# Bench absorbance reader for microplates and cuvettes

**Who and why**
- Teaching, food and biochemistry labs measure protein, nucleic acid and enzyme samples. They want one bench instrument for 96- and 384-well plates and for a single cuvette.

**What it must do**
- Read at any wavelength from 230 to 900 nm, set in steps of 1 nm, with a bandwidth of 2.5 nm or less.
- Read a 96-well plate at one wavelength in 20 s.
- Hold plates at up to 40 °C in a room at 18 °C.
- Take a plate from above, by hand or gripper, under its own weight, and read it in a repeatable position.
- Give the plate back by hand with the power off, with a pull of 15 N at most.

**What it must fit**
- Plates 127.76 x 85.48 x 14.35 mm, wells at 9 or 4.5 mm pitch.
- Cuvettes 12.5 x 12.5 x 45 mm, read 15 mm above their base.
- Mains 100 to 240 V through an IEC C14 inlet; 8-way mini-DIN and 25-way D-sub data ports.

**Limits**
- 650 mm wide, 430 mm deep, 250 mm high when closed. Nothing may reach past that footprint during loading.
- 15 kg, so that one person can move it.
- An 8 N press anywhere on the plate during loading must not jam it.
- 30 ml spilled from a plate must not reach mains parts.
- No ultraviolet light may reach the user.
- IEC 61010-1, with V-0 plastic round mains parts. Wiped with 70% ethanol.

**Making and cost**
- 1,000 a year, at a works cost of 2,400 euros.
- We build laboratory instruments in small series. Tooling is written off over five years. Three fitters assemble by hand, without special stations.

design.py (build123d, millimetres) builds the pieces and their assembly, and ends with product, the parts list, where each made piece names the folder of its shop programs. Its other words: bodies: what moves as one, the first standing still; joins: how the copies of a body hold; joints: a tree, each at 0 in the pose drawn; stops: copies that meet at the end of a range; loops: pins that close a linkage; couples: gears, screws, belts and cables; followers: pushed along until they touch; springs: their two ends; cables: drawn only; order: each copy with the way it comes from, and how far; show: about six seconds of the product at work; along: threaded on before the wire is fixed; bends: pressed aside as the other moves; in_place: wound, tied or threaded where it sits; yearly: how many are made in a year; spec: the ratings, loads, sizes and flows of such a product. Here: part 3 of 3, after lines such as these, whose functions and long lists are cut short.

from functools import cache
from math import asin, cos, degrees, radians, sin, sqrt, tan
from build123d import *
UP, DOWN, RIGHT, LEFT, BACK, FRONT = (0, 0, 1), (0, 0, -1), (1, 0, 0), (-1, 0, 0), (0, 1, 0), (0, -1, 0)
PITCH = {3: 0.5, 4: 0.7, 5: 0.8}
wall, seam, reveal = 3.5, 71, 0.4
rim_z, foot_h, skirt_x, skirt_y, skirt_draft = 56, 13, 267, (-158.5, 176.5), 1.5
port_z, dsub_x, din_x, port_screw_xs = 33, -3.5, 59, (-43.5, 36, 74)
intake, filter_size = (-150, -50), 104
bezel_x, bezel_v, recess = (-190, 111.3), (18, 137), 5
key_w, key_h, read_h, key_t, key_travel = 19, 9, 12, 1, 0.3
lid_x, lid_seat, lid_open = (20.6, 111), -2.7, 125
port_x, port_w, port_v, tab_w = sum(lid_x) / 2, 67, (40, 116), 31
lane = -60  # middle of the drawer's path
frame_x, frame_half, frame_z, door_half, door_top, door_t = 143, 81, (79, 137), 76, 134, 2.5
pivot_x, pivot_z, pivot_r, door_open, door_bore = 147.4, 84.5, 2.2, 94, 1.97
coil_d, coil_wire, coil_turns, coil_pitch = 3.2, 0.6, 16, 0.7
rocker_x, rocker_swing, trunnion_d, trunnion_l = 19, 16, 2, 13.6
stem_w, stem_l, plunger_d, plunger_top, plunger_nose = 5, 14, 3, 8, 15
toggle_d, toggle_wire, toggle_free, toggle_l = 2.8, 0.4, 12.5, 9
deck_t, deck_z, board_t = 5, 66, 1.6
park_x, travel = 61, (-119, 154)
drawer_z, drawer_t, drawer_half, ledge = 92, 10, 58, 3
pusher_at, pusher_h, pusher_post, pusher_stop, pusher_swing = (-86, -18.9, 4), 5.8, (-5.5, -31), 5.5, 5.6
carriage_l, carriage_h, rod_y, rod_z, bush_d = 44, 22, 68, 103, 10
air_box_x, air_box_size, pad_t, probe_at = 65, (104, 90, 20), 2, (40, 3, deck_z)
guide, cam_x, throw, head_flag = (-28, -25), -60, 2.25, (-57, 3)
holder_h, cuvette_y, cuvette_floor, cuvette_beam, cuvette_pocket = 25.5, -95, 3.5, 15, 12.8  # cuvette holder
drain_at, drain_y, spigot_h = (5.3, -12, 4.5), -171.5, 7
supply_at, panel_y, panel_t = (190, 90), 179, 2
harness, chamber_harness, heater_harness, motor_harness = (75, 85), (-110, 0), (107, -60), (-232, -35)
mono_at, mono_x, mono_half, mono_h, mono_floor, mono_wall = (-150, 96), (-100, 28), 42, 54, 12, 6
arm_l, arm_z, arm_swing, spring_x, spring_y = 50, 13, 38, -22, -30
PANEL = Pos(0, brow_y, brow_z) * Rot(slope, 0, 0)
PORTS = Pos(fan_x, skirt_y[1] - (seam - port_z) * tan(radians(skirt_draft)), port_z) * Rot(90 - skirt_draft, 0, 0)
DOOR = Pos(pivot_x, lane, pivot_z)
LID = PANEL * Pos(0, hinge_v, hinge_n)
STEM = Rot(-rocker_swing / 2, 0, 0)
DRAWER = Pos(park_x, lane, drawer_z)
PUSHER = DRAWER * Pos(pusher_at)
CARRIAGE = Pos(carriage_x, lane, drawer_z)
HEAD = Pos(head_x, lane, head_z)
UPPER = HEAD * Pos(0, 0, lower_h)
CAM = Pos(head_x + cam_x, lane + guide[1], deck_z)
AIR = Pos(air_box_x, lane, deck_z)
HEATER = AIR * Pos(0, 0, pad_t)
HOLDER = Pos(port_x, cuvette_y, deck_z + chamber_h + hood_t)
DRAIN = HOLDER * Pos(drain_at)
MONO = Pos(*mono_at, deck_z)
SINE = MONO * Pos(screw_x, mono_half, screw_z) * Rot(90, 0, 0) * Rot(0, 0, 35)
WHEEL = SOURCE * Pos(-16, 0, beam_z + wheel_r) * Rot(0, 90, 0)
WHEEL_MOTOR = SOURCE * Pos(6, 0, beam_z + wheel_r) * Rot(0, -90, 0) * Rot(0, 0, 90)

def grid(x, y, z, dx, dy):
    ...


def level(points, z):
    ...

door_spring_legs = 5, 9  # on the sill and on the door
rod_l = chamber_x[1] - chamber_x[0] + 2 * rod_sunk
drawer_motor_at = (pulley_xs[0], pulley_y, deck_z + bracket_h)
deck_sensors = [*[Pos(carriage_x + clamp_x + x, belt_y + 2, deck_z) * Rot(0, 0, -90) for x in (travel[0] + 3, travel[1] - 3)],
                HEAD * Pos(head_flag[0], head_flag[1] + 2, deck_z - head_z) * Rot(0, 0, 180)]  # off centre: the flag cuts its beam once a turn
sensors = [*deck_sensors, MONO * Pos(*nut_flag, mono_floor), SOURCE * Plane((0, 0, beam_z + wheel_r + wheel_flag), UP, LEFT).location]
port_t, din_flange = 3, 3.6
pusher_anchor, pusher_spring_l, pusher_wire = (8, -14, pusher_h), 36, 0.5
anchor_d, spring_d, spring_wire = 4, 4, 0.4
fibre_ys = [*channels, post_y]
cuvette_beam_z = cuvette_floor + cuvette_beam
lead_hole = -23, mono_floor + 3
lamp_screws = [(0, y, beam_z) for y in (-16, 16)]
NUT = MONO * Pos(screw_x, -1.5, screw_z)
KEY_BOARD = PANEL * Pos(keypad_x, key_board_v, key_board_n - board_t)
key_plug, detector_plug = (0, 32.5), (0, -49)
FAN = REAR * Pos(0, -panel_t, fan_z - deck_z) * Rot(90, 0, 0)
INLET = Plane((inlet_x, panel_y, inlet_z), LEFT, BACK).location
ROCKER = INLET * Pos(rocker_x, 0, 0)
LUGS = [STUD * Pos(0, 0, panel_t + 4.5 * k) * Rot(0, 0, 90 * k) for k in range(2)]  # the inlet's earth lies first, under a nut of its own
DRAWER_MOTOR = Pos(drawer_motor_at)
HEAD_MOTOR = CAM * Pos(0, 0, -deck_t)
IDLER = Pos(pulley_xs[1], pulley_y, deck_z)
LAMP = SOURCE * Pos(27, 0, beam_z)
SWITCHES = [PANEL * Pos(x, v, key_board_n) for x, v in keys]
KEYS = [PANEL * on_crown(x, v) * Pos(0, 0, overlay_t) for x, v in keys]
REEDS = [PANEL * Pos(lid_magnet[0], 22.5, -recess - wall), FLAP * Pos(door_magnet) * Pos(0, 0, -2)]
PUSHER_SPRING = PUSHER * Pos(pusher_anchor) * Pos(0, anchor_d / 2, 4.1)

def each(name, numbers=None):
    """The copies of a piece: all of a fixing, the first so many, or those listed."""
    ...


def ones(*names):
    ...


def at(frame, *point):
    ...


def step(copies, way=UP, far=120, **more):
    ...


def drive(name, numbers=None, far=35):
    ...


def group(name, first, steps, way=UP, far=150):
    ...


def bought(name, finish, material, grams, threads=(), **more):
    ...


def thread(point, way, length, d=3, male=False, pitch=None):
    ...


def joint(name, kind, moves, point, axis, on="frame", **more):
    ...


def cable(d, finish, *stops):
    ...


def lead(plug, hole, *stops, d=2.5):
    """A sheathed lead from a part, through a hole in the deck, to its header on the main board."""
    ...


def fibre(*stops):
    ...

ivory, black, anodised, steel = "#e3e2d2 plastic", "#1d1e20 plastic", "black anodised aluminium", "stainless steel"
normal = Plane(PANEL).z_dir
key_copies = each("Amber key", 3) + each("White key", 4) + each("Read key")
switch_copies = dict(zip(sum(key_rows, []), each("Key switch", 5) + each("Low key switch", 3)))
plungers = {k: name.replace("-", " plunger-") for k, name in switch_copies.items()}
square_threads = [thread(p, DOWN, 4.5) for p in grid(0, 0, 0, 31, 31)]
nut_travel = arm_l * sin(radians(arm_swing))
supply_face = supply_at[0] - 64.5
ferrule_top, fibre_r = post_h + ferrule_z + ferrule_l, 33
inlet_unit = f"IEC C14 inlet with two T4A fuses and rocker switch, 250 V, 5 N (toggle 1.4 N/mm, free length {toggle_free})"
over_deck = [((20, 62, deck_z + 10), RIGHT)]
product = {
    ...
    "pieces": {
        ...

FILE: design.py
        "Printer port": bought("D-sub socket, 25 ways", steel, "steel", 12), "Serial port": bought("mini-DIN panel socket, 8 ways", black, "PBT", 5),
        "Grommet": bought("rubber grommet 22", "black rubber", "rubber", 4), "Small grommet": bought("rubber grommet 12", "black rubber", "rubber", 1),
        "Earth lug": bought("ring terminal M4", "tin", "copper", 0.55),
        **{name: bought(inlet_unit, black, "PA6", grams) for name, grams in (("Mains inlet", 45), ("Mains rocker", 2))},
        "Rocker spring": bought(inlet_unit, "steel", "spring steel", 0.1), "Rocker plunger": bought(inlet_unit, "white plastic", "PBT", 0.07), "Contact blade": bought(inlet_unit, "silver", "brass", 0.3),
        "Power supply": bought("enclosed power supply, 100-240 V to 24 V 108 W", "aluminium", "aluminium", 340, [thread((x, 0, 0), UP, 6) for x in (-37, 37)]),
        "Heater": bought("finned PTC air heater 24 V 50 W", "aluminium", "aluminium", 60),
        "Thermal cutout": bought("thermostat cut-out 70 C, 5 A", "white plastic", "ceramic", 3), "Thermistor": bought("NTC air probe 10k, M3 stud", black, "PA6", 1, [thread((0, 0, 0), DOWN, 5, male=True)]),
        "Guide rod": bought(f"hardened ground shaft 8 x {rod_l}, ends tapped M4", steel, "stainless steel 420", 125, [thread((0, 0, 0), UP, 10, 4), thread((0, 0, rod_l), DOWN, 10, 4)]),
        "Bush": bought("steel-backed PTFE plain bearing 8 x 10 x 10", "tin", "steel", 2),
        "Belt": bought("toothed belt GT2 x 6, 718 long", "black rubber", "rubber", 6),
        "Pulley": bought("GT2 pulley, 20 teeth", "aluminium", "aluminium", 6, [thread((8, 0, -7.5), LEFT, 5.5)]), "Idler": bought("GT2 idler with bearing", "aluminium", "aluminium", 5),
        **{name: bought("stepper motor NEMA 17 x 24, 1.8 deg, 3 W", "black paint", "steel", 140, square_threads) for name in ("Drawer motor", "Head motor")},
        **{name: bought("stepper motor NEMA 17 x 24, 1.8 deg, 3 W", steel, "steel", 5) for name in ("Drawer motor shaft", "Head motor shaft")},
        **{name: bought("stepper motor 36 x 20, 1.8 deg, 2 W", steel, "steel", grams) for name, grams in (("Wheel motor", 85), ("Wheel motor shaft", 5))},
        "Grating motor": bought("stepper motor 36 x 20 with M5 lead screw, 1.8 deg, 2 W", steel, "steel", 85),
        "Lead screw": bought("stepper motor 36 x 20 with M5 lead screw, 1.8 deg, 2 W", steel, "steel", 12, [thread((0, 0, 4), UP, 58, 5, True)]),
        "Guide rail": bought("linear guide MGN9H, rail 75", steel, "steel", 28),
        "Guide block": bought("linear guide MGN9H, rail 75", steel, "steel", 26, [thread(p, DOWN, 3) for p in grid(0, 0, 10, 15, 16)]),
        "Home sensor": bought("slotted photo-interrupter 5 V", black, "PC", 1),
        "Flash lamp": bought("xenon flash lamp module 24 V 5 W", "aluminium", "aluminium", 170, [thread(p, RIGHT, 6) for p in level(lamp_screws, 0)]),
        "Source lens": bought("fused silica lens 12.7, f 16", "clear", "quartz glass", 1), "Lens": bought("biconvex fused silica lens 6.8, f 6.8", "clear", "quartz glass", 0.3),
        "Filter glass": bought("optical filter glass 10 x 2", "clear", "glass", 0.4), "Entrance slit": bought("mounted air slit 0.2, disc 12.7", "blackened steel", steel, 2),
        "Concave mirror": bought("concave mirror 56 x 24, f 100, UV aluminium", "chrome", "glass", 26), "Grating": bought("plane grating 20 x 20, 1200 lines/mm", "chrome", "glass", 6),
        # the ferrules and the ten fibres between them are bought as one branched bundle
        "Exit ferrule": bought("slit ferrule 6 of a silica fibre bundle with ten legs", steel, steel, 9), "Fibre ferrule": bought("fibre ferrule 3 x 10", steel, steel, 0.5),
        "Collimator": bought("fibre collimator 7 x 20, fused silica", steel, steel, 4), "Cuvette photodiode": bought("UV photodiode, quartz window, TO-5, screened lead", "nickel", "steel", 1),
        "Microplate": bought("microplate, 96 wells", "clear", "PS", 65, prop=True), "Cuvette": bought("cuvette 12.5 x 12.5 x 45", "clear", "quartz glass", 6, prop=True),
    },
    "bodies": {
        "frame": ["Base-1"],
        "drawer": ones("Carriage", "Drawer", "Belt jaw", "Tail screw", "Pusher screw", "Jaw screw") + each("Bush", 3) + ["Pusher anchor-2"],
        "pusher": ones("Pusher", "Pusher anchor"),
        "plate": ones("Microplate"), "cuvette": ones("Cuvette"), "door": ones("Door", "Long door pin", "Short door pin") + ["Magnet-2"], "lid": ones("Cuvette lid", "Magnet"), "rocker": ones("Mains rocker"),
        "rocker plunger": ones("Rocker plunger"),
        "pulley": ones("Drawer motor shaft", "Pulley", "Pulley screw"), "idler": ones("Idler"),
        "eccentric": ones("Head motor shaft", "Eccentric", "Eccentric screw"),
        "head": ones("Guide block", "Lower lens block", "Upper lens block", "Detector board", "Flag pin", "Guide screw", "Post screw", "Detector screw", "Ferrule screw")
        + each("Lens", 18) + each("Fibre ferrule", 9) + each("Dowel", 2),
        "lead screw": ones("Lead screw"), "nut": ["Sine nut-1", "Flag pin-2"],
        "arm": ones("Sine arm", "Grating", "Grating shaft", "Arm pin", "Arm anchor") + each("Bearing inner ring", 2),
        "wheel": ones("Wheel motor shaft", "Filter wheel", "Wheel screw") + each("Filter glass", 6) + ["Flag pin-3"],
        **{f"key {k + 1}": [pad, plungers[k]] for k, pad in enumerate(key_copies)},
    },
    "joins": [[a, b + "-1", how] for how, pairs in {
        # the inserts are melted in with a hot tip, and the earth stud clinches itself into the sheet
        "press": [(each("Insert", 5), "Cover"), (each("Lid pin", 2), "Bezel"), (ones("Long door pin", "Short door pin"), "Door"), (each("Dowel", 2), "Lower lens block"), (ones("Earth stud"), "Rear panel"),
                  (each("Bush", 3), "Carriage"), (["Flag pin-1"], "Lower lens block"), (["Flag pin-2"], "Sine nut"), (["Flag pin-3"], "Filter wheel"),
                  (each("Bearing outer ring", 2), "Monochromator housing"), (each("Bearing inner ring", 2), "Grating shaft"), (ones("Grating shaft", "Arm pin"), "Sine arm")],
        "glue": [(ones("Overlay", "Display pane"), "Bezel"), (key_copies, "Overlay"), (ones("Roof foam") + each("Side foam", 2), "Chamber hood"), (ones("Floor foam"), "Deck"),
                 (ones("Thermal cutout"), "Air box"), (["Magnet-1"], "Cuvette lid"), (["Magnet-2"], "Door"), (["Reed switch-1"], "Cover"), (["Reed switch-2"], "Door frame"),
                 (each("Lens", 9), "Lower lens block"), (each("Lens", range(10, 19)), "Upper lens block"), (ones("Cuvette photodiode"), "Cuvette holder"),
                 (ones("Concave mirror"), "Mirror mount"), (ones("Entrance slit"), "Monochromator housing"), (ones("Grating"), "Sine arm"), (ones("Source lens"), "Source block"),
                 (each("Filter glass", 6), "Filter wheel")],
        "solder": [([*switch_copies.values(), "Display-1"], "Key board")],
        "snap": [(ones("Filter cover"), "Base"), (each("Grommet", 2) + each("Small grommet", 2), "Deck")],
    }.items() for copies, b in pairs for a in copies],
    "joints": [
        joint("drawer", "slide", "drawer", at(CARRIAGE, 0, rod_y, rod_z - drawer_z), RIGHT, range=travel),
        joint("drawer motor", "hinge", "pulley", drawer_motor_at, UP),
        joint("idler", "hinge", "idler", at(IDLER), UP),
        joint("door", "hinge", "door", at(DOOR), BACK, range=(0, door_open)),
        joint("plate", "slide", "plate", at(DRAWER), UP, "drawer", range=(0, 25), comes_out=True, lifts_off=True, after={"drawer": travel[1]}),
        joint("pusher", "hinge", "pusher", at(PUSHER), DOWN, "drawer", range=(0, pusher_swing)),  # in an empty nest it goes 3.5 further, to its heel
        joint("lid", "hinge", "lid", at(LID), LEFT, range=(0, lid_open), holds_by="hand"),
        # the cuvette stands by its weight, and its leaf also presses it to the front wall
        joint("cuvette", "slide", "cuvette", at(HOLDER), UP, range=(0, 45), comes_out=True, lifts_off=True, after={"lid": lid_open}),
        joint("head motor", "hinge", "eccentric", at(CAM), UP),
        joint("head", "slide", "head", at(HEAD, *guide, -5), BACK, range=(-throw, throw)),
        joint("grating motor", "hinge", "lead screw", at(SINE), BACK, range=(-360 * nut_travel / PITCH[5], 0)),
        joint("nut", "slide", "nut", at(NUT), BACK, range=(0, nut_travel)),
        joint("grating", "hinge", "arm", at(MONO), DOWN, range=(0, arm_swing)),
        joint("filter", "hinge", "wheel", at(WHEEL), RIGHT),
        joint("power", "hinge", "rocker", at(ROCKER), Plane(ROCKER).x_dir, range=(0, rocker_swing), holds_by=ones("Rocker plunger", "Contact blade")),
        joint("rocker plunger", "slide", "rocker plunger", at(ROCKER * STEM, 0, 0, -stem_l), Plane(ROCKER * STEM).z_dir, "rocker", range=(0, 1)),
        *[joint(f"key {k + 1}", "slide", f"key {k + 1}", at(s), -normal, range=(0, key_travel), flexes=key_copies[k]) for k, s in enumerate(SWITCHES)],
    ],
    "stops": [{"joint": "drawer", "at": travel[0], "between": ones("Carriage", "Left wall")}, {"joint": "drawer", "at": travel[1], "between": ones("Carriage", "Right wall")},
              {"joint": "door", "at": 0, "between": ones("Door", "Door frame")}, {"joint": "door", "at": door_open, "between": ones("Door", "Cover")},
              *[{"joint": "lid", "at": angle, "between": ones("Cuvette lid", "Bezel")} for angle in (0, lid_open)],
              {"joint": "pusher", "at": 0, "between": ones("Pusher", "Microplate")}, {"joint": "pusher", "at": pusher_swing, "between": ones("Pusher", "Carriage")},
              *[{"joint": "power", "at": angle, "between": ones("Mains rocker", "Mains inlet")} for angle in (0, rocker_swing)],
              {"joint": "cuvette", "at": 0, "between": ones("Cuvette", "Cuvette holder")}, {"joint": "plate", "at": 0, "between": ones("Microplate", "Drawer")}],
    "loops": [{"between": ["head", "eccentric"], "type": "slot", "at": at(CAM, throw, 0, 14), "axis": UP, "along": RIGHT}],
    # it is the motor that drives the drawer, through the belt that the jaw clamps, 40 a turn
    "couples": [{"follows": "drawer motor", "drive": "drawer", "ratio": 360 / 40, "between": ones("Pulley", "Belt jaw"), "belt": "Belt-1"},
                {"follows": "idler", "drive": "drawer motor", "between": ones("Idler", "Pulley"), "belt": "Belt-1"},
                {"follows": "nut", "drive": "grating motor", "ratio": -PITCH[5] / 360, "between": ones("Sine nut", "Lead screw")}],
    "followers": [{"joint": "door", "between": ones("Door", "Drawer"), "toward": -1}, {"joint": "grating", "between": ones("Arm pin", "Sine nut"), "toward": -1},
                  {"joint": "pusher", "between": ones("Pusher", "Right wall"), "toward": -1}, {"joint": "rocker plunger", "between": ones("Rocker plunger", "Contact blade"), "toward": -1}],
    "bends": [ones("Cuvette spring", "Cuvette"), ones("Drawer catch", "Belt jaw"), *[["Overlay-1", pad] for pad in key_copies]],
    "springs": [{"copy": "Arm spring-1", "from": ["frame", at(MONO, spring_x, spring_y + anchor_d / 2, arm_z + 10)], "to": ["arm", at(MONO, spring_x, -anchor_d / 2, arm_z + 10)]},
                {"copy": "Pusher spring-1", "from": ["pusher", at(PUSHER_SPRING)], "to": ["drawer", at(PUSHER_SPRING, 0, pusher_spring_l, 0)]},
                {"copy": "Rocker spring-1", "from": ["rocker plunger", at(ROCKER * STEM, 0, 0, -plunger_top)], "to": ["rocker", at(ROCKER * STEM, 0, 0, toggle_l - plunger_top)]},
                {"copy": "Door spring-1", "from": ["frame", at(DOOR, -coil_d / 2, 1 - door_half, -door_spring_legs[0])],
                 "to": ["door", at(DOOR, -coil_d / 2, 1 + coil_turns * coil_pitch - door_half, door_spring_legs[1])]}],
    "cables": [
        *[fibre((at(UPPER, 0, y + fibre_r, ferrule_top + fibre_r), FRONT), (at(UPPER, 0, y, ferrule_top), DOWN, "head")) for y in fibre_ys],
        fibre(((8, cuvette_y + 25, 160), FRONT), (at(HOLDER, -32, 0, cuvette_beam_z), RIGHT)),
        cable(6, "clear", (at(DRAIN, 0, -3, 0), FRONT), (at(DRAIN, 0, -50, -1), FRONT), *[((port_x + drain_at[0], drain_y, z), DOWN) for z in (130, rim_z + wall + spigot_h)]),  # drain hose, pushed over the base's spigot
        *[cable(2, colour, (at(INLET, x, 0, -26), FRONT), ((112, 122, z), FRONT), ((supply_face, supply_at[1], z), RIGHT))
          for x, z, colour in ((rocker_x, 150, "brown plastic"), (8, 141, "blue plastic"))],
        cable(2, "green plastic", (at(INLET, -13, 0, -26), FRONT), ((165, 136, 84), LEFT), ((143, 162, 92), BACK), (at(LUGS[0], 14, 0, 0.4), LEFT)),
        cable(2, "green plastic", (at(LUGS[1], 14, 0, 0.4), UP), ((112, 122, 132), FRONT), ((supply_face, supply_at[1], 132), RIGHT)),
        lead("supply", harness, ((supply_face, supply_at[1], 110), LEFT), d=4),
        lead("rear fan", harness, (at(FAN, 30, -43, 25), FRONT)),
        lead("lamp", harness, (at(LAMP, 98, 0, 0), RIGHT)),
        lead("wheel motor", harness, (at(WHEEL_MOTOR, 0, 0, -20), RIGHT), ((40, 105, 132), RIGHT)),
        lead("sensor 5", harness, (at(sensors[4], 14, 0, 1), UP), ((-101.5, 113, 170), UP), ((-90, 113, 176), RIGHT), ((40, 105, 140), (1, 0, -0.5))),
        lead("grating motor", harness, (at(SINE, 18, 0, -12), RIGHT), ((-170, 150, 80), RIGHT), ((-30, 146, 74), RIGHT), ((50, 125, 76), (1, -1, 0))),
        lead("sensor 4", harness, (at(sensors[3], 0, -3, 1), FRONT), *[(at(MONO, x, *lead_hole), RIGHT) for x in (-38, mono_x[1] + 4)], *over_deck, d=2),
        lead("cuvette", harness, (at(HOLDER, 30, 0, cuvette_beam_z), RIGHT), ((112, -60, 156), BACK), ((100, 50, 154), BACK)),
        lead("keys", harness, (at(KEY_BOARD, *key_plug, 0), -normal), ((-40, -10, 172), (1, 1, 0)), ((60, 58, 160), (0.5, 1, -0.5))),
        lead("lid", harness, (at(REEDS[0], -6.5, 0, -1.5), LEFT), ((14, -135, 160), BACK), ((14, -10, 156), BACK), ((55, 58, 152), (0.5, 1, -0.5)), d=1.6),
        lead("door", harness, (at(REEDS[1], 6.5, 0, -1.5), BACK), ((135, -30, 125.5), (-1, 1, 0)), ((129, 0, 124), BACK), ((129, 46, 124), BACK), ((100, 62, 110), (-1, 0.5, -0.5)), d=1.6),
        lead("drawer motor", motor_harness, (at(DRAWER_MOTOR, -21, 0, -8), LEFT), ((-260, 10, 82), FRONT)),
        lead("detector", chamber_harness, (at(HEAD, *detector_plug, -board_t - 2.5), BACK, "head"), ((-5, -30, 71.5), BACK), ((-40, -4, 72), LEFT)),
        *[lead(f"sensor {k + 1}", chamber_harness, (at(s, 0, way * 3, 1), Plane(s).y_dir * way), (point, heading), d=2)
          for k, (s, way, point, heading) in enumerate(zip(deck_sensors, (1, -1, -1), ((-150, 10, 74), (-60, 12, 72), (-85, -25, 72)), (RIGHT, LEFT, (-1, 1, 0))))],
        lead("head motor", None, (at(HEAD_MOTOR, 0, 21, -12), BACK)),
        lead("intake fan", None, ((intake[0] + 30, intake[1] + 46, 30), BACK)),
        lead("chamber fan", None, (at(AIR, 10, 30, -7), BACK), (at(AIR, 10, 42, -7), BACK)),
        cable(1.6, "red plastic", (at(HEATER, 28, 20, 7), RIGHT), (at(AIR, 38, 30, 14), BACK), (at(AIR, 30, 40, 17), LEFT)),
        lead("heater", heater_harness, (at(AIR, 30, 36, 17), RIGHT), (at(AIR, 42, 20, 15), FRONT), d=1.6),
        lead("heater", heater_harness, (at(HEATER, 28, -20, 7), RIGHT), d=1.6),
        lead("thermistor", chamber_harness, (at(Pos(probe_at), -3.5, 0, 5), LEFT), ((-60, 5, 72), LEFT), d=1.6),
        lead("serial", None, (at(PORTS, din_x, 0, wall + port_t + 8), FRONT), d=3),
        lead("printer", None, (at(PORTS, dsub_x, 0, wall + 9), FRONT), d=5),
    ],
    # set screws go in with thread-locker; the user, not the factory, puts in the microplate and the cuvette
    "order": [
        {"put": ["Base-1"]}, step(each("Foot", 4), DOWN, 20), drive("Foot screw"), step("Fan"), drive("Intake fan screw"), step("Air filter", DOWN, 20), step("Filter cover", DOWN, 20),
        *group("ports", "Port plate", [step("Printer port", BACK, 20), step(each("Jack screw", 2), -Plane(PORTS).z_dir, 15), step("Serial port", Plane(PORTS).z_dir, 20), drive("DIN screw")], FRONT, 12),
        drive("Port screw"),
        *group("chassis", "Deck", [
            step(each("Grommet", 2) + each("Small grommet", 2), far=15), step("Head motor, Head motor shaft", DOWN, 40), drive("Head motor screw"), step("Eccentric"), drive("Eccentric screw"),
            step("Floor foam"), step("Thermistor"), step("Drawer catch"), drive("Catch screw"),
            step("Chamber fan", DOWN), drive("Chamber fan screw"), step("Heater pad"), step("Heater"), drive("Heater screw"),
            *group("air box", "Air box", [step("Thermal cutout", DOWN, 30)]), drive("Air box screw"),
            step(each("Home sensor", 3)), drive("Sensor screw", 3), step("Guide rail, Guide block"), drive("Rail screw"),
            *group("head", "Lower lens block", [
                step(each("Lens", 9)), step("Flag pin", DOWN, 15), step(each("Dowel", 2)),
                *group("upper", "Upper lens block", [step(each("Lens", range(10, 19)), DOWN, 35), step(each("Fibre ferrule", 9)), drive("Ferrule screw", 8), drive("Ferrule screw", [9])]),
                drive("Post screw"), step("Detector board", DOWN), drive("Detector screw")]),
            drive("Guide screw"), step("Left wall"), drive("Wall screw", 2),
            *group("slide", "Carriage", [
                step(["Bush-1", "Bush-3"], LEFT, 40), step(["Bush-2"], RIGHT, 20), step("Drawer", DOWN), drive("Tail screw"), step("Microplate"),
                step("Pusher"), step("Pusher screw"), step(each("Pusher anchor", 2)), {"put": ["Pusher spring-1"], "path": [(-6, 0, 0), (0, 0, 30)]}, step(each("Guide rod", 2), LEFT, 330)], RIGHT, 340),
            # each screw of the front rod is tightened with the carriage run up to its wall
            drive("Rod screw", 2), step("Right wall", RIGHT), drive("Wall screw", [3, 4]), drive("Rod screw", [3, 4]),
            *group("drive", "Motor bracket", [step("Drawer motor, Drawer motor shaft", DOWN, 40), drive("Drawer motor screw"), step("Pulley"), drive("Pulley screw", far=10)]),
            drive("Bracket screw"),
            step("Idler post"), step("Post washer", DOWN), drive("Idler post screw"), step("Idler"), step("Idler washer"), drive("Idler screw"),
            # the closed belt is slipped over both wheels with the idler post slack, then tensioned
            {"put": ["Belt-1"], "in_place": "threaded"}, step("Belt jaw"), drive("Jaw screw"),
            *group("monochromator", "Monochromator housing", [
                step(["Bearing outer ring-1", "Bearing inner ring-1"]), step(["Bearing outer ring-2", "Bearing inner ring-2"]),
                step(["Home sensor-4"]), drive("Sensor screw", [4]), step("Floor anchor"),
                *group("arm", "Sine arm", [step("Grating shaft", DOWN, 30), step("Arm pin"), step("Arm anchor"), step("Grating")]),
                *group("nut", "Sine nut", [step(["Flag pin-2"], far=15)]), step("Grating motor, Lead screw", BACK), drive("Grating motor screw"),
                {"put": ["Arm spring-1"], "path": [(6, 0, 0), (0, 0, 60)]}, step("Entrance slit", RIGHT, 20),
                drive("Mirror adjuster"), *group("mirror", "Mirror mount", [step("Concave mirror")]), drive("Mirror screw"),
                step("Monochromator lid"), drive("Housing lid screw")]),
            drive("Housing screw"),
            *group("source", "Source block", [
                step("Source lens", LEFT, 20), step("Wheel motor, Wheel motor shaft", RIGHT), drive("Wheel motor screw"), step("Flash lamp", RIGHT), drive("Lamp screw"),
                step(["Home sensor-5"], LEFT), drive("Sensor screw", [5]),
                *group("wheel", "Filter wheel", [step(each("Filter glass", 6), RIGHT, 20), step(["Flag pin-3"], RIGHT, 20)], LEFT, 40), drive("Wheel screw")]),
            drive("Source screw"),
            *group("hood", "Chamber hood", [
                step("Roof foam"), step(["Side foam-1"], FRONT, 20), step(["Side foam-2"], BACK, 20), step("Cuvette holder"), drive("Holder screw"),
                step("Cuvette photodiode", RIGHT, 30), step("Drain barb", FRONT, 10)]),
            # the bundle's two free ends were threaded up through the hood's slot; the mirror is now set for the most light at zero order
            drive("Hood screw"), step("Exit ferrule", RIGHT, 10), drive("Exit screw"), step("Collimator", LEFT, 30), drive("Collimator screw"),
            step("Cuvette well"), step("Cuvette spring"), drive("Well screw"), step("Cuvette"), step("Power supply"), drive("Supply screw"),

            *group("rear", "Rear panel", [
                step("Earth stud", BACK, 20), *[step([f"{name}-{k}"], FRONT, 20) for k in (1, 2) for name in ("Earth lug", "Lock washer", "Earth nut")],
                step(["Fan-2"], FRONT), drive("Grille screw"),
                step("Mains inlet, Mains rocker, Rocker spring, Rocker plunger, Contact blade", BACK, 40), drive("Inlet screw"), step(each("Inlet nut", 2), FRONT, 10)]),
            drive("Rear panel screw")], far=200),
        drive("Deck screw"),
        *group("top", "Cover", [
            step(each("Insert", 5), DOWN, 20), step("Reed switch", -normal, 10),
            *group("panel", "Bezel", [
                step("Display pane", normal, 20), step("Overlay", normal, 20), step(key_copies, normal, 20), *group("lid", "Cuvette lid", [step("Magnet", -normal, 10)], normal, 20),
                step(["Lid pin-1"], RIGHT, 26), step(["Lid pin-2"], RIGHT, 40),
                *group("keypad", "Key board", [step("Display", normal, 20), step([*switch_copies.values(), *plungers.values()], normal, 20)], -normal, 30),
                drive("Key board screw")], normal, 40),
            drive("Bezel screw"),
            *group("door", "Door frame", [
                step(["Reed switch-2"], LEFT, 15), *group("flap", "Door", [step(["Magnet-2"], LEFT, 10)], RIGHT, 20),
                step("Door spring", RIGHT, 20), step("Long door pin", FRONT, 40), step("Short door pin", BACK, 40)], (1, 0, 0.3), 40),
            drive("Frame screw")], far=200),
        drive("Cover screw"),
        # the leads hang out of the base's opening, and are plugged in before the hatch goes up
        *group("hatch", "Board hatch", [step("Main board"), drive("Main board screw")], DOWN, 50), drive("Hatch screw"),
    ],
    "show": [{"move": {"key 7": key_travel}, "seconds": 0.2}, {"move": {"key 7": 0}, "seconds": 0.2}, {"move": {"drawer": travel[1], "lid": lid_open}, "seconds": 1.6},
             {"move": {"plate": 25, "cuvette": 35}, "seconds": 0.7}, {"move": {"plate": 0, "cuvette": 0}, "seconds": 0.7}, {"move": {"drawer": 0, "lid": 0}, "seconds": 1.4},
             {"move": {"drawer": travel[0], "filter": 80, "grating motor": -6000, "head motor": 90}, "seconds": 1.2}],
    "spec": {
        "size": [580, 380, 220], "volts": 230, "watts": 100, "range_c": [15, 45], "hot": {"Heater-1": 80},
        "mates": [["Drawer-1", "SBS nest"], ["Microplate-1", "SBS plate"], ["Microplate-1", "wells 96"], ["Upper lens block-1", "pitch 9"],
                  ["Cuvette holder-1", "cuvette holder"], ["Cuvette-1", "cuvette"]],
        "wetted": ["Microplate-1", "Cuvette-1"], "meets": ["water"],
        "work": [{"drive": "drawer motor", "by": "motor", "out": "drawer", "travel": travel[1] - travel[0], "newtons": 5, "rated": 80},
                 {"drive": "grating motor", "by": "motor", "out": "grating", "travel": arm_swing, "newtons": 50, "rated": 60}],
        "loads": [{"on": "Drawer-1", "newtons": 10, "way": DOWN, "at": at(DRAWER, 0, 0, ledge)}],
        "acts": [
            {"act": "switch on", "joint": "power", "from": 0, "to": rocker_swing, "grip": "Mains rocker-1", "at": at(ROCKER, 0, -7, 5), "hold": "Base-1",
             "by": ["Rocker spring-1", ones("Rocker plunger", "Contact blade")], "curve": [[0, 4.8], [6.5, 3.9], [8, 1.1], [9.5, -1.6], [rocker_swing, -2.6]], "source": "worked"},
            {"act": "key press", "joint": "key 7", "from": 0, "to": key_travel, "grip": "White key-4", "at": at(KEYS[6], 0, 0, key_t), "hold": "Base-1",
             "by": ["bought latch"], "curve": [[0, 0.8], [0.15, 3.2], [0.25, 2.8], [0.3, 4]], "source": "worked"},
            {"act": "plate in nest", "joint": "plate", "from": 25, "to": 0, "grip": "Microplate-1", "at": at(DRAWER, 3, -41, ledge + 11), "hold": "Drawer-1",
             "by": [], "curve": [[25, -0.64], [0, -0.64]], "source": "worked"},
            {"act": "plate out of nest", "joint": "plate", "from": 0, "to": 25, "grip": "Microplate-1", "at": at(DRAWER, 3, -41, ledge + 11), "hold": "Drawer-1",
             "by": [], "curve": [[0, 0.64], [25, 0.64]], "source": "worked"},
            {"act": "lift cuvette lid", "joint": "lid", "from": 0, "to": lid_open, "grip": "Cuvette lid-1", "at": at(PANEL, port_x, bezel_v[0] + 1, 3.5), "hold": "Base-1",
             "by": [], "curve": [[0, 0.16], [20, 0.17], [70, 0.11], [110, 0], [lid_open, -0.04]], "source": "worked"},
            {"act": "cuvette into holder", "joint": "cuvette", "from": 45, "to": 0, "grip": "Cuvette-1", "at": at(HOLDER, 0, -6.4, 43), "hold": "Cuvette holder-1",
             "by": ["Cuvette spring-1"], "curve": [[45, -0.06], [18, -0.06], [16, 1], [14, 0.7], [0, 0.7]], "source": "worked"},
            {"act": "open door by hand", "joint": "door", "from": 0, "to": 90, "grip": "Door-1", "at": (frame_x + 1.3, lane - 60, door_top), "hold": "Base-1",
             "by": ["Door spring-1"], "curve": [[0, 0.12], [45, 0.16], [90, 0.24]], "source": "worked"},
        ],
    },
}
